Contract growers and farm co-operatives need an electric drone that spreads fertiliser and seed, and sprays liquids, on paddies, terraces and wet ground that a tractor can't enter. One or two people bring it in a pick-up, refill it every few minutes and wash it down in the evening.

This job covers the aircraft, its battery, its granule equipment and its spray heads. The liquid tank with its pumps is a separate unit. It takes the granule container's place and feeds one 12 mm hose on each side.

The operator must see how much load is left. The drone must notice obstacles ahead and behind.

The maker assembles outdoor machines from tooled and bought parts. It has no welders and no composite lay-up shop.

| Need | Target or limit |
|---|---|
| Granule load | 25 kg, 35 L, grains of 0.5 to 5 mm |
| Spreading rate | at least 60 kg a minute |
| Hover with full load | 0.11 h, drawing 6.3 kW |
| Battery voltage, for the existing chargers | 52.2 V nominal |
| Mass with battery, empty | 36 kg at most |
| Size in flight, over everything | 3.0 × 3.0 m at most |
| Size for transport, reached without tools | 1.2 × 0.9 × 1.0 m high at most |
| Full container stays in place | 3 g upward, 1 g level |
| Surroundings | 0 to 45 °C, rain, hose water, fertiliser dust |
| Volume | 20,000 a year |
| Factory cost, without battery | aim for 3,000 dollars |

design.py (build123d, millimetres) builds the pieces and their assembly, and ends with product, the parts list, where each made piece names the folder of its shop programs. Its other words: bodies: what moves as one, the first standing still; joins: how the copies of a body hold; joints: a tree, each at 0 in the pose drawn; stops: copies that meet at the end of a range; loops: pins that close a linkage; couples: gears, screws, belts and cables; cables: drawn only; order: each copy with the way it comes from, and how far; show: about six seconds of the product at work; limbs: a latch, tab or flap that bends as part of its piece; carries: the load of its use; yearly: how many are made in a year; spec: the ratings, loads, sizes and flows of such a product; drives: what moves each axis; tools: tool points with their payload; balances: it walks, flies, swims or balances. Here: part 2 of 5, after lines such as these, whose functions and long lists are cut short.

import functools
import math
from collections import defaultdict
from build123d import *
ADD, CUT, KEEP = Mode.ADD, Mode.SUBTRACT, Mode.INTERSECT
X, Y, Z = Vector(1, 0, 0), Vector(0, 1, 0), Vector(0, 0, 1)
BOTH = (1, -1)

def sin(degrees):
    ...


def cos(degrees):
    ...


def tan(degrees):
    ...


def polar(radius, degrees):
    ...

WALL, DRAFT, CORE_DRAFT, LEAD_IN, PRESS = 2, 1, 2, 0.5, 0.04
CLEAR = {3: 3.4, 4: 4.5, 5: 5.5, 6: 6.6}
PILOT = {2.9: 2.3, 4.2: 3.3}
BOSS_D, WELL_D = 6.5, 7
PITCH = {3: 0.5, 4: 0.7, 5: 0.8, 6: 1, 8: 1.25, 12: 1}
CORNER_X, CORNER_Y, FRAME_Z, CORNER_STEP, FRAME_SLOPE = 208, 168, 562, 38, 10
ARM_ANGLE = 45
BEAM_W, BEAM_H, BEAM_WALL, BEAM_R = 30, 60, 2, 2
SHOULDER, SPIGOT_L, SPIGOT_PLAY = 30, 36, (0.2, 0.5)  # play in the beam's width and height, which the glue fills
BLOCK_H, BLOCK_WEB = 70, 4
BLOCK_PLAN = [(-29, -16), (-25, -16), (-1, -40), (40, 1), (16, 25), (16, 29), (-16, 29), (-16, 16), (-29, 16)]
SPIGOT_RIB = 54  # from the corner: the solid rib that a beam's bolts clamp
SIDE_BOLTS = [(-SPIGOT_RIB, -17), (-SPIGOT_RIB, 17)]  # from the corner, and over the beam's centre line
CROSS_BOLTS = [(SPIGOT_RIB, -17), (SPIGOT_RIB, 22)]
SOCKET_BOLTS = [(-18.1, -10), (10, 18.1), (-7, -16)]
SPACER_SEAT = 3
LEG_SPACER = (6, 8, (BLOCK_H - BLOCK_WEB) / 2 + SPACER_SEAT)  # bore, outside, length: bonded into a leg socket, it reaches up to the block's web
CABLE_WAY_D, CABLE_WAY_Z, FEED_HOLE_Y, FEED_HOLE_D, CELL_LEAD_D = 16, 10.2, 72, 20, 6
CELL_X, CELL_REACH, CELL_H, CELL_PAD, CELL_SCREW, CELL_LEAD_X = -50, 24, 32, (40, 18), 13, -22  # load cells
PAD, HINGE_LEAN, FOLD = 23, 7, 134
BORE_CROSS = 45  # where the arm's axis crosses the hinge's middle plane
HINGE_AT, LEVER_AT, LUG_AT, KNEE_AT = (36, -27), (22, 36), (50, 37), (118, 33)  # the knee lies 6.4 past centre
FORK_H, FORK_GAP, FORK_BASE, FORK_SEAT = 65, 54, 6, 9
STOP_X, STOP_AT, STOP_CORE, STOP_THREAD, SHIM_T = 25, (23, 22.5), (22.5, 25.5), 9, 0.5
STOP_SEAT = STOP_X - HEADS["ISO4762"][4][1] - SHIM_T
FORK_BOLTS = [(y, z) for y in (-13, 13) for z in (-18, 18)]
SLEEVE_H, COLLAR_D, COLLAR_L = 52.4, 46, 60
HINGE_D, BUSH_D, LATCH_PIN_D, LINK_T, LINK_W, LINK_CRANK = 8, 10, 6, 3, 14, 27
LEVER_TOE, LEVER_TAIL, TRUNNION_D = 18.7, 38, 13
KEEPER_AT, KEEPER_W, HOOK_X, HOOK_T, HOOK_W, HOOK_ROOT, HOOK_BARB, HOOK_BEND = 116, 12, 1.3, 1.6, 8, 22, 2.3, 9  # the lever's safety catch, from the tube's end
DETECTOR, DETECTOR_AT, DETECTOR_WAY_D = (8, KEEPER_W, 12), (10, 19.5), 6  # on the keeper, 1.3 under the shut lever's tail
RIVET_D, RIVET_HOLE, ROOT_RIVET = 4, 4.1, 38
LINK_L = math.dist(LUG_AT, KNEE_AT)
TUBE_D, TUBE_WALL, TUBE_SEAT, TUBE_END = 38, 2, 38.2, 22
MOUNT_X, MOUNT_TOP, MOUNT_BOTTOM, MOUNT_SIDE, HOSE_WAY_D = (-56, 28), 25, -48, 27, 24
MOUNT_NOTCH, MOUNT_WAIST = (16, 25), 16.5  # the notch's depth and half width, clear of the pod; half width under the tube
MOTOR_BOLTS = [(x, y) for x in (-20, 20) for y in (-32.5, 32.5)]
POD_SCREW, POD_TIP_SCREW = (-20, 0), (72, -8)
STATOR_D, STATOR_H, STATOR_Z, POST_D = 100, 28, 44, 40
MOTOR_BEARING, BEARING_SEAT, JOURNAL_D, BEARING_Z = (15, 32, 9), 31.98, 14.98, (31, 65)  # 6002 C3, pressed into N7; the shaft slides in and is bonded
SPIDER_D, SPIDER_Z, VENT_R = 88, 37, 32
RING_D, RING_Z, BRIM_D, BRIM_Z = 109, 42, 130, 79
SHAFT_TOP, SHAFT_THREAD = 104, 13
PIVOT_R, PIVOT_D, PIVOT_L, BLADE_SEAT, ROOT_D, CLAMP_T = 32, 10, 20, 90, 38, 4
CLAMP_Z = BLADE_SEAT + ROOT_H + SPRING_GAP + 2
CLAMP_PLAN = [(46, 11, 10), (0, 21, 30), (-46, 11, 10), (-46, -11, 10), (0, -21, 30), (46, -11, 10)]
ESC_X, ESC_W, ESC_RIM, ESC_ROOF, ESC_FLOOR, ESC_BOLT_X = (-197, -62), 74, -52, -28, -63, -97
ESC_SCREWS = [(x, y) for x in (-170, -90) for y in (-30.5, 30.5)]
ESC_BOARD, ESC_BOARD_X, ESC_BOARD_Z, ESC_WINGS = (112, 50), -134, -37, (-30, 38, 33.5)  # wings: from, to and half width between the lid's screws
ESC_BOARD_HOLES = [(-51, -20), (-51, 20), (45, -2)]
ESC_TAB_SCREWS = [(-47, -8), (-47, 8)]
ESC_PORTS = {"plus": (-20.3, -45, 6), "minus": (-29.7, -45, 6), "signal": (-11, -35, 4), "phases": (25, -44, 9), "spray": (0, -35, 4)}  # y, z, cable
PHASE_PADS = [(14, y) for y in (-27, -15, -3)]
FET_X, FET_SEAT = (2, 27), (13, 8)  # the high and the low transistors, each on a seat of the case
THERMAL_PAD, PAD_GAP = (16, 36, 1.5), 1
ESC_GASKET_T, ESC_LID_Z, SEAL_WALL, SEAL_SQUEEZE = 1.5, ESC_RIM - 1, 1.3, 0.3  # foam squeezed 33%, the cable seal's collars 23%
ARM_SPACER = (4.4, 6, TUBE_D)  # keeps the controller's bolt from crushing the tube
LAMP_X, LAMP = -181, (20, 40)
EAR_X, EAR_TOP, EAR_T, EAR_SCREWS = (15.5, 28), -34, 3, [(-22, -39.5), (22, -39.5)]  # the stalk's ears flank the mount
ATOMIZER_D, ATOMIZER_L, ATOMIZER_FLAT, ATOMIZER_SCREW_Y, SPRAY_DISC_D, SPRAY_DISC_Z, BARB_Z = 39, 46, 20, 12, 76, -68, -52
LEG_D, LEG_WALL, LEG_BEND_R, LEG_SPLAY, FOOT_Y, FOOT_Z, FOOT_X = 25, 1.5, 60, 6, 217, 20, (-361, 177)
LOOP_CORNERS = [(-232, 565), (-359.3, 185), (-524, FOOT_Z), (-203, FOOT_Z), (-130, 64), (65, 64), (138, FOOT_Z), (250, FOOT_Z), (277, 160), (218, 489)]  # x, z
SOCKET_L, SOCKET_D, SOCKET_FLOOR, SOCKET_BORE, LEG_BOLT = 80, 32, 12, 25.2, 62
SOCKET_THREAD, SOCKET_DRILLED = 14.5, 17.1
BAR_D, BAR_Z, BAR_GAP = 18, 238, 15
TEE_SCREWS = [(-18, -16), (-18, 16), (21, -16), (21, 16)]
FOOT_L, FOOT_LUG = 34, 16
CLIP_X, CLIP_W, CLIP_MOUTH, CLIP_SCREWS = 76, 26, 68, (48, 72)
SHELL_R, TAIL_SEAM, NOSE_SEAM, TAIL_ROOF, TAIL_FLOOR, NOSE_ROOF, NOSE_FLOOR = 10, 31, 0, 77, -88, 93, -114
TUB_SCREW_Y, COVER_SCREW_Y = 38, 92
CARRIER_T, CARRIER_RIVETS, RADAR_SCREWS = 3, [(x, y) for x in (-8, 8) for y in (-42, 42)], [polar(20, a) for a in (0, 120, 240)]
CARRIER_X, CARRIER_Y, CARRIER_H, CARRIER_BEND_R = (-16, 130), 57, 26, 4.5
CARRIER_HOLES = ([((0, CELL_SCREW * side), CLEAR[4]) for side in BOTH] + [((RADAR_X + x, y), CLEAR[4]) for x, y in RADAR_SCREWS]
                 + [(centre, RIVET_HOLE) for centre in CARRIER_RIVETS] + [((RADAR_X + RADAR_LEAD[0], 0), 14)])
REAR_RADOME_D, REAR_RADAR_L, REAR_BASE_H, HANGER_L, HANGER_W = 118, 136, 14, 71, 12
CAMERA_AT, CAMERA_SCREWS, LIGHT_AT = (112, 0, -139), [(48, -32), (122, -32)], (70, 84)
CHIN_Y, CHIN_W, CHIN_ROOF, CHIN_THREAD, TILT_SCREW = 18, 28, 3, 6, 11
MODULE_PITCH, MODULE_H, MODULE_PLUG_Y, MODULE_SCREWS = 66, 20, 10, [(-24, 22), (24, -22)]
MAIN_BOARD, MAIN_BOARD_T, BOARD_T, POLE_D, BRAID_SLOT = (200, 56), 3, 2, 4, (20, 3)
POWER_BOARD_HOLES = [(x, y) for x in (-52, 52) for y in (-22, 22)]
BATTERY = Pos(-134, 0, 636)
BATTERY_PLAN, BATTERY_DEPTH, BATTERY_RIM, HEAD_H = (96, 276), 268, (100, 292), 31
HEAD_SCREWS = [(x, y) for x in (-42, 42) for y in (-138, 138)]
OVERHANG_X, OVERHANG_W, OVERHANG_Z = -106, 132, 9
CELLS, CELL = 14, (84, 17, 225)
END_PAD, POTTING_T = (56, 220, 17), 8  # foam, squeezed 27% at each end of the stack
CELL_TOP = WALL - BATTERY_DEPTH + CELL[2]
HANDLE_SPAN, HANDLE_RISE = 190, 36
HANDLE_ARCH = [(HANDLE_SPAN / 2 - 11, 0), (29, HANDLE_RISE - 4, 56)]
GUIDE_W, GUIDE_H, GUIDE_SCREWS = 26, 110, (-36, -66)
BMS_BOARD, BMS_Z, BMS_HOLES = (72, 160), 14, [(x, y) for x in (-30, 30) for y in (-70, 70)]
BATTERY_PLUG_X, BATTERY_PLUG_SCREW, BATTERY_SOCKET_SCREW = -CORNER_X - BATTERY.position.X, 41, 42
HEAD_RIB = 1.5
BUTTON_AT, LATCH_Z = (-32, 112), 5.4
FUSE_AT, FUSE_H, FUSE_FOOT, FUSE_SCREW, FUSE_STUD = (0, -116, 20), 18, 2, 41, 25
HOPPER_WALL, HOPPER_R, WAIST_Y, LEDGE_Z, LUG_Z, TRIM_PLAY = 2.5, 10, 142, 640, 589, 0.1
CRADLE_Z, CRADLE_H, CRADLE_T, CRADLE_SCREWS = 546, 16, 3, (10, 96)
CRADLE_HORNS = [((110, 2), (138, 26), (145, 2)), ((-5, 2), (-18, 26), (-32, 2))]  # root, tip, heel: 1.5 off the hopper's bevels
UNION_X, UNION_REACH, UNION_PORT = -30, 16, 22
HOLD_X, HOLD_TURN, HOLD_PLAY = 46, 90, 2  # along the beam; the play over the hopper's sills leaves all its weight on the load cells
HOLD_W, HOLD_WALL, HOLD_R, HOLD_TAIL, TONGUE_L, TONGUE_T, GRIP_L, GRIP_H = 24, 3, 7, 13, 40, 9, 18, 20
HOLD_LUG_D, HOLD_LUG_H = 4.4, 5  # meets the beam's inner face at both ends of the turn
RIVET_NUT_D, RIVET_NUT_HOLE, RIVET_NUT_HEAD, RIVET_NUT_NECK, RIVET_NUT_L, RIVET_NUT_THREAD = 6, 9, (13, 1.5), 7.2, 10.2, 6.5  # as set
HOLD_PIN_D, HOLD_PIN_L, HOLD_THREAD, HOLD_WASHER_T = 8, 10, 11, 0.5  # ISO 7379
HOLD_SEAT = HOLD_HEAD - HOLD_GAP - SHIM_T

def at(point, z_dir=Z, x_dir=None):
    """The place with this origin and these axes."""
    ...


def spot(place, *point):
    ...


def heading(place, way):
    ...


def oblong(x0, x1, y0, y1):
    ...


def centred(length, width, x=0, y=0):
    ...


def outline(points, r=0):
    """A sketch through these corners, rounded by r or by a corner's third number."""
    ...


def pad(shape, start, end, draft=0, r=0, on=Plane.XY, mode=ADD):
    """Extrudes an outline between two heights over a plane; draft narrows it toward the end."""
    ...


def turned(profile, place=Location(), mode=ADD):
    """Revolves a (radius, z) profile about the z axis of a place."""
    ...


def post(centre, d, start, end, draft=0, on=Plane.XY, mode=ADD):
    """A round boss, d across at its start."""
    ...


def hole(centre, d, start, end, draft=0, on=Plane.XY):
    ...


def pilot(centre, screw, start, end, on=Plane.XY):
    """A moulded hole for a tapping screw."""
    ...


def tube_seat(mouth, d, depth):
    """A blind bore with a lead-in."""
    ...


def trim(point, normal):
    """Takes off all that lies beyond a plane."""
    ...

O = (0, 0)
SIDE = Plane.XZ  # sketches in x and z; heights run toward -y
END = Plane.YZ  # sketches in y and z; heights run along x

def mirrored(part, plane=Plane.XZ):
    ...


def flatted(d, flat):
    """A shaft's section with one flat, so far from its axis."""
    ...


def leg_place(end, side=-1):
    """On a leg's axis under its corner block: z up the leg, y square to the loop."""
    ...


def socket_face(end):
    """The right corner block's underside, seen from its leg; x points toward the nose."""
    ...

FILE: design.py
def leg_socket(end, cast=False):
    face, rib_y = socket_face(end), 1 + 4 * end
    plan = [tuple(spot(face, x * end, y, 0))[:2] for x, y in ((-28, -14), (-4, -35), (36, 4), (14, 27), (-14, 27), (-28, 14))]
    with BuildPart() as socket:
        pad(plan, 20, -20, CORE_DRAFT, 4)
        trim(spot(face, 0, 0, -4), heading(face, -Z))
        for x, y in SOCKET_BOLTS:
            foot = spot(face, x * end, y, -6)
            post((foot.X, foot.Y), 9.2, foot.Z - 9, foot.Z + 10, -CORE_DRAFT)
        trim(spot(face, 0, 0, 2.5 - SOCKET_THREAD), heading(face, -Z))
        post(O, SOCKET_D, -SOCKET_L, 12, -0.8)
        gusset = pad(oblong(-34 * end, 0, rib_y - 2.8, rib_y + 2.8), 14, -70, 0.8, mode=Mode.PRIVATE)
        add(gusset.split(Plane((-33 * end, 0, -4), z_dir=(-end, 0, -0.32)), Keep.BOTTOM))
        for side in BOTH:  # seats for the cross bolt
            pad(oblong(-6.5, 6.5, 12 * side, 17.6 * side), 12, -LEG_BOLT - 8, 0.8)
        trim(face.position, heading(face, Z))
        bosses = [post(tuple(spot(face, x * end, y, -SPACER_SEAT / 2))[:2], 10.8, -SOCKET_FLOOR, 10, DRAFT, mode=Mode.PRIVATE) for x, y in SOCKET_BOLTS]
        add(post(O, 28, 8, -SOCKET_FLOOR + 4, 3, mode=Mode.PRIVATE).cut(*bosses), mode=CUT)
        if cast:
            hole(O, SOCKET_BORE - 0.6, -SOCKET_L, -SOCKET_FLOOR - 0.3, 0.8)
            for x, y in SOCKET_BOLTS:
                seat = spot(face, x * end, y, -1.8)
                hole((seat.X, seat.Y), 6, seat.Z, seat.Z + 4, -3)
        else:
            tube_seat(at((0, 0, -SOCKET_L), -Z), SOCKET_BORE, SOCKET_L - SOCKET_FLOOR)
            hole((0, -LEG_BOLT), CLEAR[5], -20, 20, on=SIDE)
            for x, y in SOCKET_BOLTS:
                hole((x * end, y), 5, 0, -SOCKET_THREAD, on=Plane(face))
                hole((x * end, y), LEG_SPACER[1] + 0.1, 0, -SPACER_SEAT, on=Plane(face))
                hole((x * end, y), 4.2, 0, -SOCKET_DRILLED, on=Plane(face))  # run-out of the tapping drill
    return socket.part


def make_front_socket_right(cast=False):
    return leg_socket(1, cast)


def make_front_socket_left(cast=False):
    return mirrored(leg_socket(1, cast))


def make_rear_socket_right(cast=False):
    return leg_socket(-1, cast)


def make_rear_socket_left(cast=False):
    return mirrored(leg_socket(-1, cast))


LEG_UP = heading(leg_place(-1), Z)
BAR_END = leg_place(-1).position + LEG_UP * ((BAR_Z - LOOP_CORNERS[0][1]) / LEG_UP.Z)
BAR_L = round(2 * (-BAR_END.Y - BAR_GAP))
HANGER_Y = (REAR_RADAR_L + HANGER_W) / 2


def make_crossbar():
    with BuildPart() as bar:
        post(O, BAR_D, -BAR_L / 2, BAR_L / 2, on=SIDE)
        hole(O, BAR_D - 2 * BEAM_WALL, -BAR_L / 2, BAR_L / 2, on=SIDE)
        for side in BOTH:
            hole((0, HANGER_Y * side), PILOT[2.9], 0, BAR_D)
    return bar.part


TEE_LEG = Plane(origin=(0, 0, 0), x_dir=-Z, z_dir=(LEG_UP.Y, math.sqrt(1 - LEG_UP.Y ** 2), 0))


def tee_seats():
    return [hole(O, LEG_D, -40, 40, on=TEE_LEG), hole(O, BAR_D, 0, 50, on=END)]


def tee_half(tapped):
    """x runs along the crossbar; the leg leans from y toward it."""
    with BuildPart() as tee:
        post(O, LEG_D + 6, -35, 35, on=TEE_LEG)
        post(O, BAR_D + 6, 0, 45, on=END)
        pad([(-23, -22), (24, -22), (36, -10), (36, 10), (24, 22), (-23, 22)], 0, 3.4, DRAFT, 4)
        pad(oblong(-30, 42, -28, 28), 0.4, 20, DRAFT, mode=KEEP)
        for centre in TEE_SCREWS:
            if tapped:
                post(centre, BOSS_D, 3, 10, DRAFT)
            else:
                hole(centre, 6, 3.4, 20, -DRAFT)
            hole(centre, PILOT[2.9] if tapped else CLEAR[3], 0, 20, 0.55 * tapped)
        tee_seats()
    return tee.part


def make_tee_clamp():
    return tee_half(True)


def make_tee_cap():
    return mirrored(tee_half(False), Plane.XY)


def make_foot_half():
    with BuildPart() as foot:
        post(O, LEG_D + 6, -20, 20, on=END)
        for x in (-12, 12):
            turned([(10, x - 2.5), (17.5, x - 1.5), (17.5, x + 1.5), (10, x + 2.5)], END.location)
        pad(centred(FOOT_L - 4, 2 * FOOT_Z - 0.4), 0.3, 3.3, DRAFT, 4)
        post((0, -FOOT_LUG), BOSS_D, 3, 10, DRAFT)
        pad(centred(FOOT_L, 50), 0.3, 20, DRAFT, mode=KEEP)
        hole((0, FOOT_LUG), 5.8, 3.3, 20, -DRAFT)
        hole((0, FOOT_LUG), CLEAR[3], 0, 4)
        pilot((0, -FOOT_LUG), 2.9, 0, 11)
        hole(O, LEG_D, -20, 20, on=END)
    return foot.part


def make_radar_hanger(cast=False):
    """The radar's axis is z; the crossbar lies along +x from it."""
    with BuildPart() as hanger:
        pad([(-9, -8, 7), (HANGER_L, -11), (HANGER_L, 11), (-9, 8, 7)], 0, 9, DRAFT)
        pad([(-6.5, -5.6, 5), (HANGER_L - 8, -8.2), (HANGER_L - 8, 8.2), (-6.5, 5.6, 5)], 9, 3, DRAFT, mode=CUT)
        post((HANGER_L, 0), BAR_D + 7, 0, HANGER_W, DRAFT)
        pad(oblong(HANGER_L, HANGER_L + 14, -4, 4), 0, HANGER_W, 0.5)
        hole((HANGER_L, 0), BAR_D + 0.3, HANGER_W, 0, 0.5)
        for centre in (O, RADAR_SCREWS[0]):
            hole(centre, CLEAR[4], 0, 3)
        if not cast:
            hole((0, HANGER_W / 2), CLEAR[3], HANGER_L, HANGER_L + 15, on=END)
    return hanger.part


# ---------------------------------------------------------------- frame

SIDE_BEAM = Pos(0, 0, FRAME_Z) * Rot(0, FRAME_SLOPE, 0)
SPIGOT_W, SPIGOT_H = BEAM_W - 2 * BEAM_WALL - SPIGOT_PLAY[0], BEAM_H - 2 * BEAM_WALL - SPIGOT_PLAY[1]
FORK = Rot(0, 0, -ARM_ANGLE) * Pos(PAD, 0, -BORE_CROSS * sin(HINGE_LEAN)) * Rot(0, -HINGE_LEAN, 0)  # on the right front corner block
BORE = Pos(BORE_CROSS, 0, 0) * Rot(0, 90 + HINGE_LEAN, 0)  # in the sleeve, z along the arm
CELL_Z = LEDGE_Z - CELL_H - 0.18  # the ledge falls so far across the pad


def beam_z(x):
    """Height of the side beams' centre line."""
    return FRAME_Z - x * tan(FRAME_SLOPE)


def spigot_z(x):
    return beam_z(CORNER_X + x) - (FRAME_Z - CORNER_STEP)


def corner_place(end, side):
    """A rear corner is the front one of its side, turned over."""
    return Pos(CORNER_X * end, CORNER_Y * side, FRAME_Z - CORNER_STEP * end) * Rot(0, 90 - 90 * end, 0)


def fork_place(end, side):
    return corner_place(end, side) * Rot(0, 0, ARM_ANGLE * (side + 1)) * FORK * Rot(90 + 90 * side, 0, 0)


FOLDED = fork_place(1, -1) * Pos(*HINGE_AT) * Rot(0, 0, -FOLD) * Pos(*HINGE_AT).inverse() * BORE
FOLDED_WAY = heading(FOLDED, Z)
CLIP_CENTRE = FOLDED.position + FOLDED_WAY * ((CLIP_X - FOLDED.position.X) / FOLDED_WAY.X)
CLIP_PITCH = math.degrees(math.atan(FOLDED_WAY.Z / FOLDED_WAY.X))
CLIP_REACH = -CLIP_CENTRE.Y - CORNER_Y - BEAM_W / 2


def clip_place(end, side):
    """On the folded arm's axis: x away from the beam, y toward the clip's screws."""
    toward = Vector(-sin(CLIP_PITCH), 0, cos(CLIP_PITCH)) * end
    return at((CLIP_X * end, -CLIP_CENTRE.Y * side, FRAME_Z + (CLIP_CENTRE.Z - FRAME_Z) * end), (Y * side).cross(toward), Y * side)


def hold_place(side):
    """A hopper latch's pivot, on the underside of its beam."""
    return Pos(0, CORNER_Y * side) * SIDE_BEAM * at((HOLD_X, 0, -BEAM_H / 2), -Z, -Y * side)


def side_beam_holes():
    """Entry point, direction, diameter and depth of each drilled hole."""
    through = [(CORNER_X + x, beam_z(CORNER_X + x) + z - FRAME_Z, CLEAR[5]) for x, z in SIDE_BOLTS]
    through += [(p.X, p.Z - FRAME_Z, PILOT[4.2]) for p in (spot(clip_place(1, -1), 0, y, 0) for y in CLIP_SCREWS)]
    through = [(x * end, FRAME_Z + z * end, d) for x, z, d in through for end in BOTH]
    through += [(BATTERY.position.X, BATTERY.position.Z + z, PILOT[4.2]) for z in GUIDE_SCREWS]
    through += [(x, CRADLE_Z, PILOT[4.2]) for x in CRADLE_SCREWS]
    holes = [(Vector(x, -BEAM_W / 2, z), Y, d, BEAM_W) for x, z, d in through]
    holes += [(Vector(x, 0, beam_z(x) + BEAM_H / 2 + 1), -Z, PILOT[4.2], 5) for x in (CELL_X - CELL_SCREW, CELL_X + CELL_SCREW)]
    back = SIDE_BEAM.inverse()
    square = [(Vector(UNION_X, y, -BEAM_H / 2), Z, PILOT[4.2], 4) for y in (-6, 6)] + [(Vector(CELL_LEAD_X, 0, BEAM_H / 2), -Z, CELL_LEAD_D, 4)]
    square += [(Vector(HOLD_X, 0, -BEAM_H / 2), Z, RIVET_NUT_HOLE, 4)]
    return [(spot(back, *p), heading(back, way), d, depth) for p, way, d, depth in holes] + square


def cross_beam_holes(end):
    """x points away from the hopper."""
    across = [(Vector(-BEAM_W / 2, (CORNER_Y - y) * side, z * end), X, CLEAR[5], BEAM_W) for y, z in CROSS_BOLTS for side in BOTH]
    over = [COVER_SCREW_Y, CELL_SCREW] if end > 0 else [COVER_SCREW_Y, BATTERY_SOCKET_SCREW]
    top = [(Vector(0, y * side, BEAM_H / 2), -Z, PILOT[4.2], 4) for y in over for side in BOTH]
    top += [(Vector(x, y, BEAM_H / 2), -Z, RIVET_HOLE, 4) for x, y in CARRIER_RIVETS if end > 0]
    under = [(Vector(0, y * side, -BEAM_H / 2), Z, d, 4) for y, d in ((TUB_SCREW_Y, PILOT[4.2]), (FEED_HOLE_Y, FEED_HOLE_D)) for side in BOTH]
    face = [(k * MODULE_PITCH + y, z) for k in (-1, 0, 1) for y, z in MODULE_SCREWS] if end > 0 else POWER_BOARD_HOLES
    return across + top + under + [(Vector(BEAM_W / 2, y, z), -X, PILOT[2.9] if end > 0 else 3, 4) for y, z in face]

def box_beam(length, on, holes):
    pad(centred(BEAM_W, BEAM_H), -length / 2, length / 2, r=BEAM_R, on=on)
    pad(centred(BEAM_W - 2 * BEAM_WALL, BEAM_H - 2 * BEAM_WALL), -length / 2, length / 2, on=on, mode=CUT)
    for point, way, d, depth in holes:
        hole(O, d, -1, depth, on=Plane(point, z_dir=way))


def make_side_beam():
    with BuildPart() as beam:
        box_beam(2 * CORNER_X, END, side_beam_holes())
        for end in BOTH:  # mitred upright
            trim(((CORNER_X - SHOULDER) / cos(FRAME_SLOPE) * end, 0, 0), heading(SIDE_BEAM.inverse(), X * end))
    return beam.part


def make_front_beam():
    with BuildPart() as beam:
        box_beam(2 * (CORNER_Y - SHOULDER), SIDE, cross_beam_holes(1))
    return beam.part


def make_rear_beam():
    with BuildPart() as beam:
        box_beam(2 * (CORNER_Y - SHOULDER), SIDE, cross_beam_holes(-1))
    return beam.part


def corner_holes():
    """Entry point, direction, diameter and depth of the right corner block's drilled holes."""
    reach = SHOULDER + SPIGOT_L
    return ([(Vector(x, -SPIGOT_W / 2, spigot_z(x) + z), Y, CLEAR[5], SPIGOT_W) for x, z in SIDE_BOLTS]
            + [(Vector(SPIGOT_W / 2, y, z), -X, CLEAR[5], SPIGOT_W) for y, z in CROSS_BOLTS]
            + [(Vector(-reach, 0, CABLE_WAY_Z), X, CABLE_WAY_D, SPIGOT_L + 8), (Vector(0, reach, CABLE_WAY_Z), -Y, CABLE_WAY_D, SPIGOT_L + 8)])


@functools.cache
def make_corner_right(cast=False):
    top, reach, half = BLOCK_H / 2, SHOULDER + SPIGOT_L, SPIGOT_H / 2 / cos(FRAME_SLOPE)
    wide = SPIGOT_W / 2
    with BuildPart() as block:
        pad(oblong(-reach, -20, -wide, wide), -SPIGOT_H / 2, top + 10, 0.6, 2)
        for side in BOTH:
            trim((0, 0, spigot_z(0) + half * side), Vector(sin(FRAME_SLOPE), 0, cos(FRAME_SLOPE)) * side)
        pad(oblong(-wide, wide, 20, reach), -SPIGOT_H / 2, SPIGOT_H / 2, 0.6, 2)
        pad(BLOCK_PLAN, -top, top, DRAFT)
        for heel in (oblong(-29.7, -27, -wide, wide), oblong(-wide, wide, 27, 29.7)):  # under the spigots the draft runs the other way
            pad(heel, -18, -top, CORE_DRAFT)
        trim(FORK.position, heading(FORK, X))
        pad([(-24.5, -11), (-7.5, -28.3), (28, 7.2), (11, 24.5), (-11.5, 24.5), (-11.5, 11.5), (-24.5, 11.5)], top, BLOCK_WEB / 2, 1.6, 2.5, mode=CUT)
        pad([(-25, -12), (-6, -31.5), (31.5, 6), (12, 25), (-12.5, 25), (-12.5, 12.5), (-25, 12.5)], -top, -BLOCK_WEB / 2, 1.6, 2.5, mode=CUT)
        for near, far, heights in ((29, SPIGOT_RIB - 3.5, (-top, top + 10)), (SPIGOT_RIB + 3.3, reach + 10, (top + 10, -top))):
            for plan in (oblong(-far, -near, -10, 10), oblong(-10, 10, near, far)):
                pad(plan, *heights, 1.3, 4, mode=CUT)
        for centre in SOCKET_BOLTS:
            hole(centre, CLEAR[5], BLOCK_WEB / 2, -BLOCK_WEB / 2, -3)
        if not cast:
            for point, way, d, depth in corner_holes():
                hole(O, d, -1, depth, on=Plane(point, z_dir=way))
            for centre in FORK_BOLTS:
                hole(centre, 5, 0, -11, on=Plane(FORK * END.location))
    return block.part


def make_corner_left(cast=False):
    return mirrored(make_corner_right(cast))


def make_arm_clip():
    """The arm lies along z; the beam's face is at x = -CLIP_REACH."""
    r, foot, reach = TUBE_D / 2 + 0.2, -CLIP_REACH, CLIP_SCREWS[1] + 9
    with BuildPart() as clip:
        for side in BOTH:
            w = CLIP_W / 2 * side
            turned([(r, 0), (r + 3.6, 0), (r + 3.4, w), (r + 0.4, w)])
            turned([(r + 1, 0), (r + 10, 0), (r + 9.9, 1.5 * side), (r + 1, 1.5 * side)])
            pad(oblong(foot, foot + 3.6, 22, reach), 0, w, 0.5)
            pad([(foot + 1, 23), (-14, -16), (-16, -12), (-19, -7), (foot + 1, 27.5)], 0, w * 0.9, 0.5)
            pad([(foot + 1, 38), (-8, 20), (-2, 21.5), (foot + 1, 41.5)], 0, w * 0.9, 0.5)
        pad([(foot + 2, 25), (-19, -10), (-22, 4), (-10, 22), (foot + 2, 39)], -1.4, 1.4)
        pad([O, polar(50, -CLIP_MOUTH), (50, 0), polar(50, CLIP_MOUTH)], -CLIP_W, CLIP_W, mode=CUT)
        for y in CLIP_SCREWS:
            hole((y, 0), CLEAR[4], foot - 1, foot + 4, on=END)
    return clip.part


def make_battery_guide():
    """Lies with z = 0 on the beam's inner face; its top edge, y = 0, carries the battery's rim."""
    thick = CORNER_Y - BEAM_W / 2 - BATTERY_PLAN[1] / 2 - 0.3
    with BuildPart() as guide:
        pad(oblong(-GUIDE_W / 2, GUIDE_W / 2, -GUIDE_H, 0), 0, thick, 0.5, 5)
        pad(oblong(2.5 - GUIDE_W / 2, GUIDE_W / 2 - 2.5, 2.5 - GUIDE_H, -2.5), 0, thick - 2.5, DRAFT, 2.5, mode=CUT)
        for y in GUIDE_SCREWS:
            post((0, y), 13, 0, thick - 1, -DRAFT)
            hole((0, y), 9, 2.5, thick, -DRAFT)
            hole((0, y), CLEAR[4], 0, 2.5)
    return guide.part


def make_leg_spacer():
    return make_ring(*LEG_SPACER)


def make_arm_spacer():
    return make_ring(*ARM_SPACER)


def make_hopper_cradle():
    """Lies with y = 0 on a side beam's inner face; its horns keep the hopper over the load cells."""
    t = CRADLE_T
    with BuildPart() as cradle:
        for side in BOTH:
            pad(oblong(CRADLE_HORNS[1][2][0], CRADLE_HORNS[0][2][0], 0, t), 0, CRADLE_H / 2 * side, DRAFT)
            for root, tip, heel in CRADLE_HORNS:
                back = math.copysign(t + 0.5, heel[0])
                pad([root, tip, (tip[0] + back, tip[1]), (root[0] + back, root[1])], 0, (CRADLE_H / 2 - 1) * side, DRAFT)
                pad([(root[0] + back / 2, root[1]), (tip[0] + back / 2, tip[1] - 1), (heel[0] - back / 2, heel[1])], 0, t / 2 * side, DRAFT)
        for x in CRADLE_SCREWS:
            hole((x, 0), CLEAR[4], 1, -t - 1, on=SIDE)
    return cradle.part


def make_hopper_latch():
    """A quarter-turn button. The lifting hopper's sill meets its tongue, which bears on the beam; the deep flanks are its grip."""
    half, t = HOLD_W / 2, HOLD_WALL
    room, back, lug = half - t, t - HOLD_TAIL, BEAM_W / 2 + HOLD_LUG_D / 2
    with BuildPart() as latch:
        pad(oblong(-HOLD_TAIL, TONGUE_L, -half, half), 0, GRIP_H, DRAFT, HOLD_R)
        pad([(GRIP_L, GRIP_H), (GRIP_L + t, TONGUE_T, 2), (TONGUE_L, TONGUE_T), (TONGUE_L, GRIP_H)], -half, half, on=SIDE, mode=CUT)
        pad(oblong(back, TONGUE_L, -room, room), GRIP_H, HOLD_SEAT, DRAFT, HOLD_R - t, mode=CUT)
        pad([(back, -room, HOLD_R - t), (room, -room), (room, room), (back, room, HOLD_R - t)], 0, HOLD_SEAT - t, DRAFT, 1.5, mode=CUT)
        fillet(latch.edges(Select.LAST).group_by(Axis.Z)[-1], 1)
        for side in BOTH:
            pad([(half, t / 2 * side), (TONGUE_L - t, t / 2 * side), (TONGUE_L - t, room * side, HOLD_R - t), (half, room * side)], HOLD_SEAT, t, DRAFT, 1.5, mode=CUT)
            fillet(latch.edges(Select.LAST).group_by(Axis.Z)[0], 1)
        pad([(lug - 3 * t, -room - 1), (lug - t, -lug - t, t), (lug + t, -lug - t, t), (lug + 3 * t, -room - 1)], 0, t, DRAFT)
        post((lug, -lug), HOLD_LUG_D, 0, -HOLD_LUG_H, 0.5)
        hole(O, HOLD_PIN_D + 0.3, HOLD_SEAT, 0)
    return latch.part


def make_cell_seat():
    """Levels a load cell on the sloping beam."""
    low = beam_z(CELL_X) + BEAM_H / 2 / cos(FRAME_SLOPE) - CELL_Z
    with BuildPart() as seat:
        pad(centred(40, 26), 0, -20, DRAFT, 3)
        for y in (-7, 7):
            pad(centred(34, 6, 0, y), -20, -2, DRAFT, 1.5, mode=CUT)
        pad(centred(16, 4), -20, -2, DRAFT, 1.5, mode=CUT)
        trim((0, 0, low), (-sin(FRAME_SLOPE), 0, -cos(FRAME_SLOPE)))
        for side in BOTH:
            hole((CELL_SCREW * side, 0), CLEAR[4], 0, -20, -DRAFT)
    return seat.part


def make_radar_carrier():
    """A channel, whose flanges keep the radar from nodding with the rotors."""
    t, r, y = CARRIER_T, CARRIER_BEND_R, CARRIER_Y
    with BuildPart() as carrier:
        pad(both_ways([(y, 0, r + t), (y, CARRIER_H), (y - t, CARRIER_H), (y - t, t, r)]), *CARRIER_X, on=END)
        fillet(carrier.edges().filter_by(Axis.Y).group_by(Axis.Z)[-1], t / 2)
        for centre, d in CARRIER_HOLES:
            hole(centre, d, 0, CARRIER_T)
    return carrier.part


def make_camera_bracket():
    """A hollow chin under the nose; z = 0 is the cheek that carries the tilt servo, x and y are the nose's x and z about the camera's axis."""
    roof = NOSE_FLOOR - CAMERA_AT[2]
    with BuildPart() as chin:
        pad([(-84, roof, 2), (-84, roof - 12, 4), (-4, -25, 18), (22, -10, 14), (22, roof, 2)], CHIN_W, 0, 0.5)
        pad([(-81.5, roof - CHIN_ROOF, 1), (-81.5, roof - 10.4, 2), (-4.1, -22.2, 15.5), (19.5, -8.6, 11.5), (19.5, roof - CHIN_ROOF, 1)], CHIN_W, 2.5, 0.5, mode=CUT)
        for x, _ in CAMERA_SCREWS:
            pad(centred(6.4, 5, x - CAMERA_AT[0], roof - CHIN_THREAD + 2.5), 2, CHIN_W - 6, 0.5, 1)
        hole(O, 12, 0, 2.5)
        for side in BOTH:
            hole((TILT_SCREW * side, 0), CLEAR[3], 0, 2.5)
        for x, y in CAMERA_SCREWS:
            hole((x - CAMERA_AT[0], -y - CHIN_Y), PILOT[2.9], -roof - 1, CHIN_THREAD + 1 - roof, on=SIDE)
    return chin.part


# ---------------------------------------------------------------- arm hinge

def make_hinge_fork(cast=False):
    ear = [(0, -38.5), (46, -37, 10), (46, -12, 10), (29, 43.5, 6), (0, 44.5)]
    with BuildPart() as fork:
        pad(ear, -FORK_H / 2, FORK_H / 2)
        pad([(0, -FORK_GAP / 2), (50, -FORK_GAP / 2 - 0.9), (50, FORK_GAP / 2 + 0.9), (0, FORK_GAP / 2)], -50, 50, on=SIDE, mode=CUT)
        pad(centred(42, FORK_H - 4), 0, FORK_BASE, CORE_DRAFT, on=END)
        for side in BOTH:  # seats for the bolts, and posts for the open arm's stop screws
            pad(oblong(-20.5, 20.5, 13 * side, 30 * side), 0, FORK_SEAT, CORE_DRAFT, 1.5, END)
            pad(oblong(STOP_AT[0] - 4.6, STOP_AT[0] + 4.6, 17.7 * side, 31 * side), 0, STOP_SEAT, 1.5, 1.5, END)
            hole((STOP_CORE[0], STOP_CORE[1] * side), 5.4, 0, 4.5, 3, END)
        hole(O, 20, 0, FORK_BASE, -3, END)
        for centre in FORK_BOLTS:
            hole(centre, CLEAR[5], 0, FORK_SEAT, -CORE_DRAFT, END)
        if not cast:
            hole(HINGE_AT, HINGE_D, -FORK_H, FORK_H)
            hole(LEVER_AT, LATCH_PIN_D, -FORK_H, FORK_H)
            for side in BOTH:
                hole((STOP_AT[0], STOP_AT[1] * side), 4, STOP_SEAT, STOP_SEAT - STOP_THREAD, on=END)
    return fork.part


def sleeve_back(reach):
    """What lies behind the sleeve's stop face and the bevel of its knuckle."""
    return pad([(0, -50), (STOP_X + 20, -50), (STOP_X, -30), (STOP_X, 50), (0, 50)], -reach, reach, mode=CUT)


@functools.cache
def make_sleeve_right(cast=False):
    top, drawn = SLEEVE_H / 2, Plane(BORE * Rot(0, -90, 0) * Pos(-BORE_CROSS, 0, 0))  # the die opens square to the bore
    with BuildPart() as sleeve:
        for plan, reach, draft in (([(LUG_AT[0] - 9, 25), (LUG_AT[0] + 12, 25), (LUG_AT[0] + 6, LUG_AT[1] + 7, 5), (LUG_AT[0] - 6, LUG_AT[1] + 7, 5)], 8, CORE_DRAFT),
                                   ([(STOP_X - 6, -37.5), (48, -37.5, 8), (68, -29, 3), (68, 26.5, 2), (STOP_X - 6, 26.5)], top, DRAFT)):
            for side in BOTH:
                pad(plan, 0, (reach + 5) * side, draft, on=drawn)
                trim((0, 0, reach * side), Z * side)
        for side in BOTH:
            for y0, y1 in ((-18, -2), (2, 22.5)):
                for x0, x1 in ((29.5 - 2 * side, 45), (48, 64.5)):
                    pad(oblong(x0, x1, y0, y1), (top + 4) * side, 3 * side, CORE_DRAFT, 2, drawn, CUT)
        pad(oblong(28.5, 41.5, -13, 13), 38, 20.5, CORE_DRAFT, 2, SIDE, CUT)  # between the bushes
        for z in (-16, 0, 16):  # ribbed cheek
            for x0, x1 in ((44.5, 53), (55.5, 64 + z / 8)):
                pad(oblong(x0, x1, z - 6.7, z + 6.7), 38, 21.5, CORE_DRAFT, 1.5, SIDE, CUT)
        turned([(0, -24), (COLLAR_D / 2 - 3, -24), (COLLAR_D / 2 - 2, -4), (COLLAR_D / 2, 0), (COLLAR_D / 2, COLLAR_L - 2), (COLLAR_D / 2 - 1, COLLAR_L), (0, COLLAR_L)], BORE)
        sleeve_back(top + 1)
        hole(O, TUBE_D - 2 * TUBE_WALL, 0.5, -30, DRAFT, Plane(BORE))
        pad(centred(40, LINK_T + 0.4, LUG_AT[0]), -27, -45, -DRAFT, on=SIDE, mode=CUT)
        pad(centred(20, LINK_T, LUG_AT[0] + 1.5), -27, -23, CORE_DRAFT, on=SIDE, mode=CUT)
        if cast:
            hole(O, TUBE_SEAT - 0.6, COLLAR_L, 0.3, DRAFT, Plane(BORE))
            for side in BOTH:
                hole((HINGE_AT[0] - 2.6 * side, HINGE_AT[1]), 7.8, (top + 3) * side, 16 * side, 3, drawn)
        else:
            tube_seat(BORE * Pos(0, 0, COLLAR_L), TUBE_SEAT, COLLAR_L)
            hole(HINGE_AT, BUSH_D, -top, top)
            hole(LUG_AT, LATCH_PIN_D, -9, 9)
            hole((0, ROOT_RIVET), RIVET_HOLE, -COLLAR_D, COLLAR_D, on=Plane(BORE * END.location))
    return sleeve.part


def make_sleeve_left(cast=False):
    return mirrored(make_sleeve_right(cast), Plane.XY)


def lever_slots(mode, end):
    """The channel over the sleeve's lug, and the slot for the link."""
    return [pad(oblong(27.4, 111, -8.4, 8.4), -44.5, end, -1.5, on=SIDE, mode=mode), pad(oblong(100, 126, -LINK_T / 2 - 0.1, LINK_T / 2 + 0.1), -43, end, -1.5, on=SIDE, mode=mode)]


def make_latch_lever(cast=False):
    with BuildPart() as lever:
        for side in BOTH:
            pad([(LEVER_AT[0], 32), (108, 32, 8), (112, 26.5, 3), (128, 26.5, 3), (131, LEVER_TOE, 1.5), (136, LEVER_TOE, 1.5), (137, 32, 3), (172, 33, 2), (172, LEVER_TAIL, 2), (138, LEVER_TAIL, 10),
                 (122, 48, 14), (29, 48, 6), (LEVER_AT[0] - 2, 40)], 0, 12 * side, 1.5)
            post(LEVER_AT, TRUNNION_D, 0, (FORK_GAP / 2 - 0.1) * side, DRAFT)
            pad([(127, 31), (134, 31), (134, 37), (127, 41)], 12 * side, 3 * side, 3, 1.2, mode=CUT)
            pad(oblong(113, 123, 40, 44.5), 12 * side, 4 * side, 3, 1.2, mode=CUT)
        lever_slots(CUT, -20)
        if cast:
            for side in BOTH:
                hole(KNEE_AT, LATCH_PIN_D - 0.6, 12 * side, 3.5 * side, 3)
                hole(LEVER_AT, LATCH_PIN_D - 0.4, FORK_GAP / 2 * side, 3 * side, CORE_DRAFT)
        else:
            hole(LEVER_AT, LATCH_PIN_D + 0.1, -FORK_H, FORK_H)
            hole(KNEE_AT, LATCH_PIN_D, -13, 13)
    return lever.part


def make_latch_link():
    """Cranked, to pass the sleeve's corner when the arm is folded."""
    half = LINK_W / 2
    with BuildPart() as link:
        pad([(-half, -half), (15, -half, 20), (LINK_CRANK + 1, -10.5, 20), (LINK_L - 10, -half, 20), (LINK_L + half, -half),
             (LINK_L + half, half), (LINK_L - 14, half, 20), (LINK_CRANK, -1, 12), (5, half, 12), (-half, half)], 0, LINK_T, r=6)
        for x in (0, LINK_L):
            hole((x, 0), LATCH_PIN_D + 0.1, 0, LINK_T)
    return link.part


def keeper_holes():
    """Entry point, direction, diameter and depth of the holes for the rivet and for the detector's lead."""
    return [(Vector(0, -COLLAR_D / 2, 0), Y, RIVET_HOLE, 5), (Vector(*DETECTOR_AT, 0), -Y, DETECTOR_WAY_D, 7)]


def make_lever_keeper(cast=False):
    """A ring on the arm, which lies along z. Its hook snaps over the shut lever's tail and is thumbed aside to fold; its jaws hold the detector."""
    r, (x, floor), back, barb = TUBE_SEAT / 2, DETECTOR_AT, HOOK_X - HOOK_T, HOOK_X + HOOK_BARB
    with BuildPart() as keeper:
        for side in BOTH:
            w = KEEPER_W / 2 * side
            post(O, TUBE_SEAT + 2 * WALL + 0.4, 0, w, DRAFT)
            pad(oblong(-5, 5, -COLLAR_D / 2, -r), 0, w, 0.5, 1)
            pad(oblong(x - DETECTOR[0] / 2 - WALL, x + DETECTOR[0] / 2 + WALL, 13, floor + 8), 0, w, 0.5)
            pad(oblong(x - DETECTOR[0] / 2 - 0.05, x + DETECTOR[0] / 2 + 0.05, floor, floor + 9), 0, w, -0.5, mode=CUT)
            pad([(back, r), (HOOK_X, r), (HOOK_X, LEVER_TAIL), (barb, LEVER_TAIL), (barb, LEVER_TAIL + 1), (HOOK_X, LEVER_TAIL + 6), (HOOK_X, LEVER_TAIL + 10), (back, LEVER_TAIL + 10)],
                0, HOOK_W / 2 * side, 0.5)
        for side in BOTH:
            w = KEEPER_W / 2 * side
            turned([(0, 0), (r, 0), (r + 0.06, w - LEAD_IN * side), (r + LEAD_IN, w), (0, w)], mode=CUT)
        for point, way, d, depth in () if cast else keeper_holes():
            hole(O, d, -1, depth, on=Plane(point, z_dir=way))
    return keeper.part


# ---------------------------------------------------------------- motor mount and motor

def mount_profile():
    """Half the extrusion's outline in y and z, from the top."""
    return [(39, MOUNT_TOP, 1), (39, MOUNT_TOP - 4, 1), (13, MOUNT_TOP - 4, 0.8), (13, 18.5, 0.8), (20.5, 10.5, 14), (22, 5, 1), (MOUNT_SIDE, 5, 1), (MOUNT_SIDE, -5, 1), (22, -5, 1),
            (20.5, -10.5, 10), (MOUNT_WAIST, -15.5, 3), (MOUNT_WAIST, MOUNT_BOTTOM, 1)]


def mount_section(bore):
    half = mount_profile()
    with BuildSketch() as section:
        add(outline(half + [(-y, z, r) for y, z, r in half[::-1]]))
        add(outline([(-13.2, MOUNT_BOTTOM + 5), (13.2, MOUNT_BOTTOM + 5), (13.2, -17.4), (0, -24, 14), (-13.2, -17.4)], 1), mode=CUT)
        Circle(bore / 2, mode=CUT)
    return section.face()


def make_motor_mount():
    with BuildPart() as mount:
        pad(mount_section(TUBE_SEAT), *MOUNT_X, on=END)
        for side in BOTH:
            pad(oblong(MOUNT_X[0], MOUNT_X[0] + MOUNT_NOTCH[0], MOUNT_NOTCH[1] * side, 40 * side), MOUNT_TOP, MOUNT_TOP - 5, mode=CUT)
        for centre in MOTOR_BOLTS:
            hole(centre, CLEAR[5], MOUNT_TOP, MOUNT_TOP - 5)
        hole(POD_SCREW, 5, -MOUNT_SIDE, MOUNT_SIDE, on=SIDE)
        hole(O, HOSE_WAY_D, MOUNT_BOTTOM, -10)
        for centre in ESC_TAB_SCREWS:
            hole(centre, 4, MOUNT_BOTTOM, MOUNT_BOTTOM + 6)
        for centre in EAR_SCREWS:
            hole(centre, 4, -MOUNT_WAIST, MOUNT_WAIST, on=SIDE)
    return mount.part


POST_TOP = BEARING_Z[1] + MOTOR_BEARING[2]


def make_motor_base(cast=False):
    stock, seat, outside, low = 0.5 * cast, BEARING_SEAT / 2, (POST_D + PRESS) / 2, BEARING_Z[0]
    with BuildPart() as base:
        if cast:
            bore = [(POST_D / 2 + 0.4, POST_TOP), (seat - 0.4, POST_TOP), (seat - 0.8, BEARING_Z[1] + 0.3), (14, BEARING_Z[1] + 0.3), (13.4, low + 8.7), (seat - 0.8, low + 8.7), (seat - 0.4, low)]
        else:
            bore = [(outside, POST_TOP - 0.8), (POST_D / 2 - 0.8, POST_TOP), (seat + 0.5, POST_TOP), (seat, POST_TOP - 0.5), (seat, BEARING_Z[1]), (14, BEARING_Z[1]),
                    (13.4, low + 9), (seat, low + 9), (seat, low + 0.5), (seat + 0.5, low)]
        turned([(19.7, low), (20, SPIDER_Z), (SPIDER_D / 2, SPIDER_Z), (SPIDER_D / 2 - 0.2, SPIDER_Z + 3.5), (23.2, SPIDER_Z + 3.5, 0.8), (23, STATOR_Z), (outside + 2 * stock, STATOR_Z), *bore])
        for centre in MOTOR_BOLTS:
            post(centre, 10, SPIDER_Z, MOUNT_TOP, 1.5)
            if not cast:
                hole(centre, 5, MOUNT_TOP, STATOR_Z)
        for angle in (0, 30, 90, 150, 180, 210, 270, 330):  # cooling air and the phase leads
            hole(polar(VENT_R, angle), 12, SPIDER_Z, SPIDER_Z + 4, -4)
    return base.part


HUB_Z = POST_TOP + 2


def make_motor_bell(cast=False):
    stock, spigot, deck = 0.5 * cast, RING_D / 2 - 2 + PRESS, BRIM_Z + 5
    with BuildPart() as bell:
        turned([(0, HUB_Z), (11.5, HUB_Z), (11.8, deck - 3, 0.8), (spigot - 3, deck - 3, 0.8), (spigot - 2.7, BRIM_Z - 4),
                *([(spigot + 0.3, BRIM_Z - 4)] if cast else [(spigot - 0.5, BRIM_Z - 4), (spigot, BRIM_Z - 3.5)]), (spigot + stock, BRIM_Z),
                (BRIM_D / 2, BRIM_Z), (BRIM_D / 2 - 0.2, BRIM_Z + 2.5), (48, deck), (12, deck, 1), (11.5, CLAMP_Z), (0, CLAMP_Z)])
        for side in BOTH:
            post((PIVOT_R * side, 0), 22, deck - 1, BLADE_SEAT, CORE_DRAFT)
            post((PIVOT_R * side, 0), 15, deck - 1, HUB_Z, CORE_DRAFT)
        pad(centred(2 * PIVOT_R, 5), deck - 1, BLADE_SEAT - 1, CORE_DRAFT)
        for angle in (50, 77, 103, 130, 230, 257, 283, 310):  # the bell draws air through the windings
            hole(polar(37, angle), 12, deck - 4, deck + 1, -4)
        if cast:
            hole(O, MOTOR_BEARING[0] - 0.8, CLAMP_Z, HUB_Z, 1.5)
        else:
            hole(O, MOTOR_BEARING[0], CLAMP_Z, HUB_Z)
        for side in BOTH:
            hole((PIVOT_R * side, 0), *((6.2, BLADE_SEAT, HUB_Z, CORE_DRAFT) if cast else (8, BLADE_SEAT, HUB_Z)))
    return bell.part


def motor_shaft_profile(stock=0):
    """Radius and z from the foot up: bearing journal, collar, press seat."""
    journal, seat, foot = JOURNAL_D / 2 + stock, (MOTOR_BEARING[0] + PRESS) / 2 + stock, BEARING_Z[0] + SHIM_T
    return [(journal - 0.6, foot), (journal, foot + 0.6), (journal, POST_TOP), (9.5, POST_TOP), (9.5, HUB_Z), (seat, HUB_Z), (seat, SHAFT_TOP - 0.6), (seat - 0.6, SHAFT_TOP)]


def tapped_end(d, depth, z, way):
    """Profile points of a blind tapped hole in a shaft's end, from its floor to its mouth."""
    pitch = PITCH[d]
    core, drilled = (d - pitch) / 2, depth + 3 * pitch
    return [(0, z + way * (drilled + core * tan(20))), (core, z + way * drilled), (core, z + way * depth), (d / 2, z + way * depth), (d / 2, z)]


def make_motor_shaft():
    profile = motor_shaft_profile()
    with BuildPart() as shaft:
        turned(tapped_end(6, SHAFT_THREAD, profile[0][1], 1) + profile + tapped_end(6, SHAFT_THREAD, SHAFT_TOP, -1)[::-1])
    return shaft.part


def make_blade_clamp():
    with BuildPart() as clamp:
        pad(CLAMP_PLAN, 0, CLAMP_T)
        hole(O, CLEAR[6], 0, CLAMP_T)
        for side in BOTH:
            hole((PIVOT_R * side, 0), PIVOT_D, 0, CLAMP_T)
    return clamp.part


# ---------------------------------------------------------------- motor controller and atomizer

def esc_plan(inset=0):
    return outline(oblong(ESC_X[0] + inset, ESC_X[1] - inset, inset - ESC_W / 2, ESC_W / 2 - inset), 4.5 - inset)


def seal_hole(cable_d):
    return cable_d + 2 * (SEAL_WALL - SEAL_SQUEEZE)


def make_controller_case(cast=False):
    ceiling = ESC_ROOF - 2.5
    with BuildPart() as case:
        pad(esc_plan(), ESC_RIM, ESC_ROOF, DRAFT)
        for y in (21.5, 27.5, 33.5):
            for side in BOTH:
                pad(oblong(ESC_X[0] + 6, ESC_X[1] - 6, y * side - 1.1, y * side + 1.1), ESC_ROOF, ESC_ROOF + 8, CORE_DRAFT)
        pad(esc_plan(WALL), ESC_RIM, ceiling, 1.5, mode=CUT)
        pad(oblong(ESC_X[1] - 1, ESC_TAB_SCREWS[0][0] + 7, -15, 15), ESC_RIM, MOUNT_BOTTOM, CORE_DRAFT)
        for centre in ESC_TAB_SCREWS:
            hole(centre, CLEAR[4], ESC_RIM, MOUNT_BOTTOM, -3)
        post((ESC_BOLT_X, 0), 9, ESC_ROOF, -TUBE_D / 2, CORE_DRAFT)
        pad(centred(3, 24, ESC_X[0] + 14), ESC_ROOF, -TUBE_D / 2, CORE_DRAFT)
        for x in FET_X:  # seats that take the transistors' heat from the vias under them
            for _, y in PHASE_PADS:
                pad(centred(*FET_SEAT, ESC_BOARD_X + x - 2, -y), ceiling, ESC_BOARD_Z + PAD_GAP, 3, 1)
        for x, y in ESC_SCREWS:
            pad(centred(9.4, 10.4, x, y + math.copysign(0.3, y)), ceiling, ESC_RIM, DRAFT, 3)
        for x, y in ESC_BOARD_HOLES:
            post((ESC_BOARD_X + x, -y), 6.5, ceiling, ESC_BOARD_Z, 3)
        if not cast:
            hole((ESC_BOLT_X, 0), 4, -TUBE_D / 2, ceiling)
            for centre in ESC_SCREWS:
                hole(centre, PILOT[2.9] + 0.2, ESC_RIM, ESC_RIM + 10)
            for x, y in ESC_BOARD_HOLES:
                hole((ESC_BOARD_X + x, -y), PILOT[2.9] + 0.2, ESC_BOARD_Z, ESC_BOARD_Z + 6)
            for y, z, d in ESC_PORTS.values():
                hole((y, z), seal_hole(d), ESC_X[1] + 1, ESC_X[1] - 4, on=END)
    return case.part


def make_controller_lid():
    with BuildPart() as lid:
        pad(esc_plan(), ESC_LID_Z, ESC_FLOOR, CORE_DRAFT)
        pad(esc_plan(WALL), ESC_LID_Z, ESC_FLOOR + WALL, CORE_DRAFT, mode=CUT)
        for centre in ESC_SCREWS:
            post(centre, 9.6, ESC_LID_Z, ESC_FLOOR + 1, -DRAFT)
            post(centre, 5.4, ESC_LID_Z, ESC_RIM, DRAFT)  # limits the gasket's squeeze
            hole(centre, 6.2, ESC_LID_Z - WALL, ESC_FLOOR, -DRAFT)
            hole(centre, CLEAR[3], ESC_RIM, ESC_LID_Z - WALL)
        pad(centred(LAMP[0] - 5, LAMP[1] - 5, LAMP_X), ESC_FLOOR, ESC_FLOOR + WALL, r=2, mode=CUT)
    return lid.part


def make_controller_gasket():
    with BuildPart() as gasket:
        with BuildSketch():
            add(esc_plan())
            add(esc_plan(3.2), mode=CUT)
            with Locations(*ESC_SCREWS):
                Circle(6)
                Circle(2.8, mode=CUT)
        extrude(amount=ESC_GASKET_T)
    return gasket.part

def make_cable_seal():
    """A plate on the controller's end wall, with a collar that grips each lead; x and y are the arm tip's y and z."""
    with BuildPart() as seal:
        pad([(-35, -50.5), (-15.5, -50.5), (-15.5, -46), (18, -46), (18, -51), (32, -51), (32, -36), (4, -30.5), (-15, -30.5), (-35, -39.5)], 0, 1.5, CORE_DRAFT, 1)
        for y, z, d in ESC_PORTS.values():
            r = d / 2 + SEAL_WALL
            turned([(0, 0), (r, 0), (r - 0.03, -2.6), (r - 0.4, -3.6), (0, -3.6)], Pos(y, z))
            hole((y, z), d, -3.6, 1.5, -DRAFT)
    return seal.part


def make_lamp_lens():
    with BuildPart() as lens:
        pad(centred(*LAMP), 0, -2, 20, 4)
        pad(centred(LAMP[0] - 5.2, LAMP[1] - 5.2), 0, 1, 3, 2)
    return lens.part


def make_feed_piece(cast=False):
    """Under the atomizer's motor: the barb leads the liquid to the middle of the disc."""
    top, low = -ATOMIZER_L, -ATOMIZER_L - 14
    with BuildPart() as feed:
        turned([(4, top), (ATOMIZER_D / 2, top), (ATOMIZER_D / 2 + 0.3, BARB_Z), (ATOMIZER_D / 2, low), (ATOMIZER_D / 2 - 1.8, low), (ATOMIZER_D / 2 - 2.1, top - WALL), (4, top - WALL)])
        turned([(0, 8.5), (4.5, 8.5), (4.5, 28), (5.2, 28.2), (4, 36), (0, 36.2)], Pos(0, 0, BARB_Z) * END.location)
        pad(oblong(8.4, 19, -4.7, 4.7), top - 1, BARB_Z, DRAFT)
        if not cast:
            hole((0, BARB_Z), 5.5, 37, 8, 0.5, END)
        for side in BOTH:
            hole((0, ATOMIZER_SCREW_Y * side), CLEAR[3], top, top - WALL)
    return feed.part


def make_spray_disc():
    r = SPRAY_DISC_D / 2
    with BuildPart() as disc:
        turned([(1.7, -3), (3.5, -3), (3.6, -10), (6, -10), (6.3, 0), (r, 0), (r - 0.1, 1.6), (5.5, 1.6), (5.3, 9), (1.7, 9)])
        with BuildSketch(Plane.XY.offset(1.6)):
            with PolarLocations(21, 18):
                Rectangle(20, 1.2)
            with PolarLocations(r - 2.5, 36, 5):  # second stage: teeth that split the film
                Rectangle(3, 1.4)
        extrude(amount=2.8)
        pad(flatted(5.2, 2.1), 9, -1, 0.55, mode=CUT)
    return disc.part


# ---------------------------------------------------------------- battery

def cell_y(k):
    return (k - (CELLS - 1) / 2) * (CELL[1] + 0.5)


def battery_plan(inset):
    a, b = BATTERY_PLAN[0] / 2, BATTERY_PLAN[1] / 2
    return [(x * (a - inset - cut_x), y * (b - inset - cut_y)) for x, y in ((1, 1), (-1, 1), (-1, -1), (1, -1))
            for cut_x, cut_y in ((0, 14 - 0.6 * inset), (14 - 0.6 * inset, 0))[::x * y]]


def make_cell_potting():
    """Poured over the cells: it beds their tabs, ties their tops to the case and seals them in."""
    with BuildPart() as potting:
        pad(battery_plan(WALL), 2.5, CELL_TOP, 0.5, 5)
        trim((0, 0, CELL_TOP + POTTING_T), Z)
    return potting.part


def make_battery_case():
    b = BATTERY_PLAN[1] / 2
    with BuildPart() as case:
        pad(battery_plan(0), 0, -BATTERY_DEPTH, 0.5, 7)
        pad(centred(*BATTERY_RIM), 2.5, 0, CORE_DRAFT, 6)
        for x in BOTH:
            for y in BOTH:  # rails that flank the guides
                with BuildSketch() as upper, Locations((x * (GUIDE_W / 2 + 2.3), y * (b + 1))):
                    Rectangle(4, 5)
                with BuildSketch(Plane.XY.offset(-140)) as lower, Locations((x * (GUIDE_W / 2 + 2.3), y * b)):
                    Rectangle(1.2, 4)
                loft([upper.sketch.face(), lower.sketch.face()])
        pad(battery_plan(WALL), 2.5, WALL - BATTERY_DEPTH, 0.5, 5, mode=CUT)
        for centre in HEAD_SCREWS:
            hole(centre, CLEAR[3], 0, 2.5)
    return case.part


def make_battery_foot():
    a, b = (v / 2 - BATTERY_DEPTH * tan(0.5) for v in BATTERY_PLAN)
    with BuildPart() as foot:  # one rubber shoe for each end of the case
        pad(oblong(-a - 3.5, a + 3.5, b - 26, b + 3.5), -4, 20, DRAFT, 12)
        pad([(-a, 0), (a, 0), (a, b - 12.4), (a - 12.4, b), (12.4 - a, b), (-a, b - 12.4)], 0, 21, -0.5, mode=CUT)
        pad(oblong(16 - a, a - 16, 0, b + 10), 21, 6, 5, mode=CUT)
    return foot.part


def make_battery_head():
    a, b = BATTERY_RIM[0] / 2, BATTERY_RIM[1] / 2
    under = HEAD_H - WALL
    with BuildPart() as head:
        pad(centred(*BATTERY_RIM), 2.5, HEAD_H, CORE_DRAFT, 6)
        pad(oblong(OVERHANG_X + 8, 0, -OVERHANG_W / 2, OVERHANG_W / 2), OVERHANG_Z, HEAD_H, CORE_DRAFT, 8)
        pad(centred(2 * (a - WALL), 2 * (b - WALL)), 2.5, under, CORE_DRAFT, 4, mode=CUT)
        pad(oblong(OVERHANG_X + 8 + WALL, 0, WALL - OVERHANG_W / 2, OVERHANG_W / 2 - WALL), 2.5, under, CORE_DRAFT, 6, mode=CUT)
        x = OVERHANG_X
        pad([(x + 10, HEAD_H), (x + 0.3, HEAD_H), (x - 0.2, LATCH_Z), (x - 2.2, LATCH_Z), (x - 2.2, LATCH_Z - 0.8), (x + 0.4, 0), (x + 1.4, 0), (x + 2.2, under),
             (x + 7.6, under), (x + 7.9, OVERHANG_Z), (x + 9.5, OVERHANG_Z)], -14, 14, on=SIDE)  # latch
        bosses = [(c, 2.5) for c in HEAD_SCREWS] + [(c, BMS_Z + BOARD_T) for c in BMS_HOLES]
        for side in BOTH:
            bosses += [((BATTERY_PLUG_X, BATTERY_PLUG_SCREW * side), 20), ((FUSE_SCREW * side, FUSE_AT[1]), FUSE_AT[2])]
        for centre, low in bosses:
            post(centre, 5.6, low, under, -0.5)
            pilot(centre, 2.9, low, min(low + 12, under))
        for side in BOTH:
            post((0, HANDLE_SPAN / 2 * side), 8.4, under, under - 13, DRAFT)
            pad(centred(2 * a - 4, 1.6, 0, HANDLE_SPAN / 2 * side), under, under - 12, 0.6)  # leads the handle's pull to the walls
            pilot((0, HANDLE_SPAN / 2 * side), 4.2, HEAD_H, under - 13)
            for k in range(24):  # ribs along the closed roof
                pad(centred(24, 1.6, 31, 4.5 * (k + 0.5) * side), HEAD_H, HEAD_H + HEAD_RIB, 3)
        post(O, 8, HEAD_H, HEAD_H + HEAD_RIB, 3)  # land for the gate
        hole(BUTTON_AT, 12.2, HEAD_H, under)
    return head.part


def both_ways(half):
    return half + [(-p[0], *p[1:]) for p in half[::-1]]


def make_battery_handle():
    """An arched strap; its feet stand on z = 0."""
    with BuildPart() as handle:
        pad(both_ways([(HANDLE_SPAN / 2 + 9, 0), (HANDLE_SPAN / 2 + 8.5, 4), (HANDLE_SPAN / 2 - 10, 4, 8), (30, HANDLE_RISE, 60)]), -13, 13, on=END)
        pad(both_ways(HANDLE_ARCH), -13, 13, on=END, mode=CUT)
        for side in BOTH:
            trim((12 * side, 0, 0), (side, 0, tan(CORE_DRAFT)))
            hole((0, HANDLE_SPAN / 2 * side), CLEAR[4], 0, 4, -DRAFT)
    return handle.part
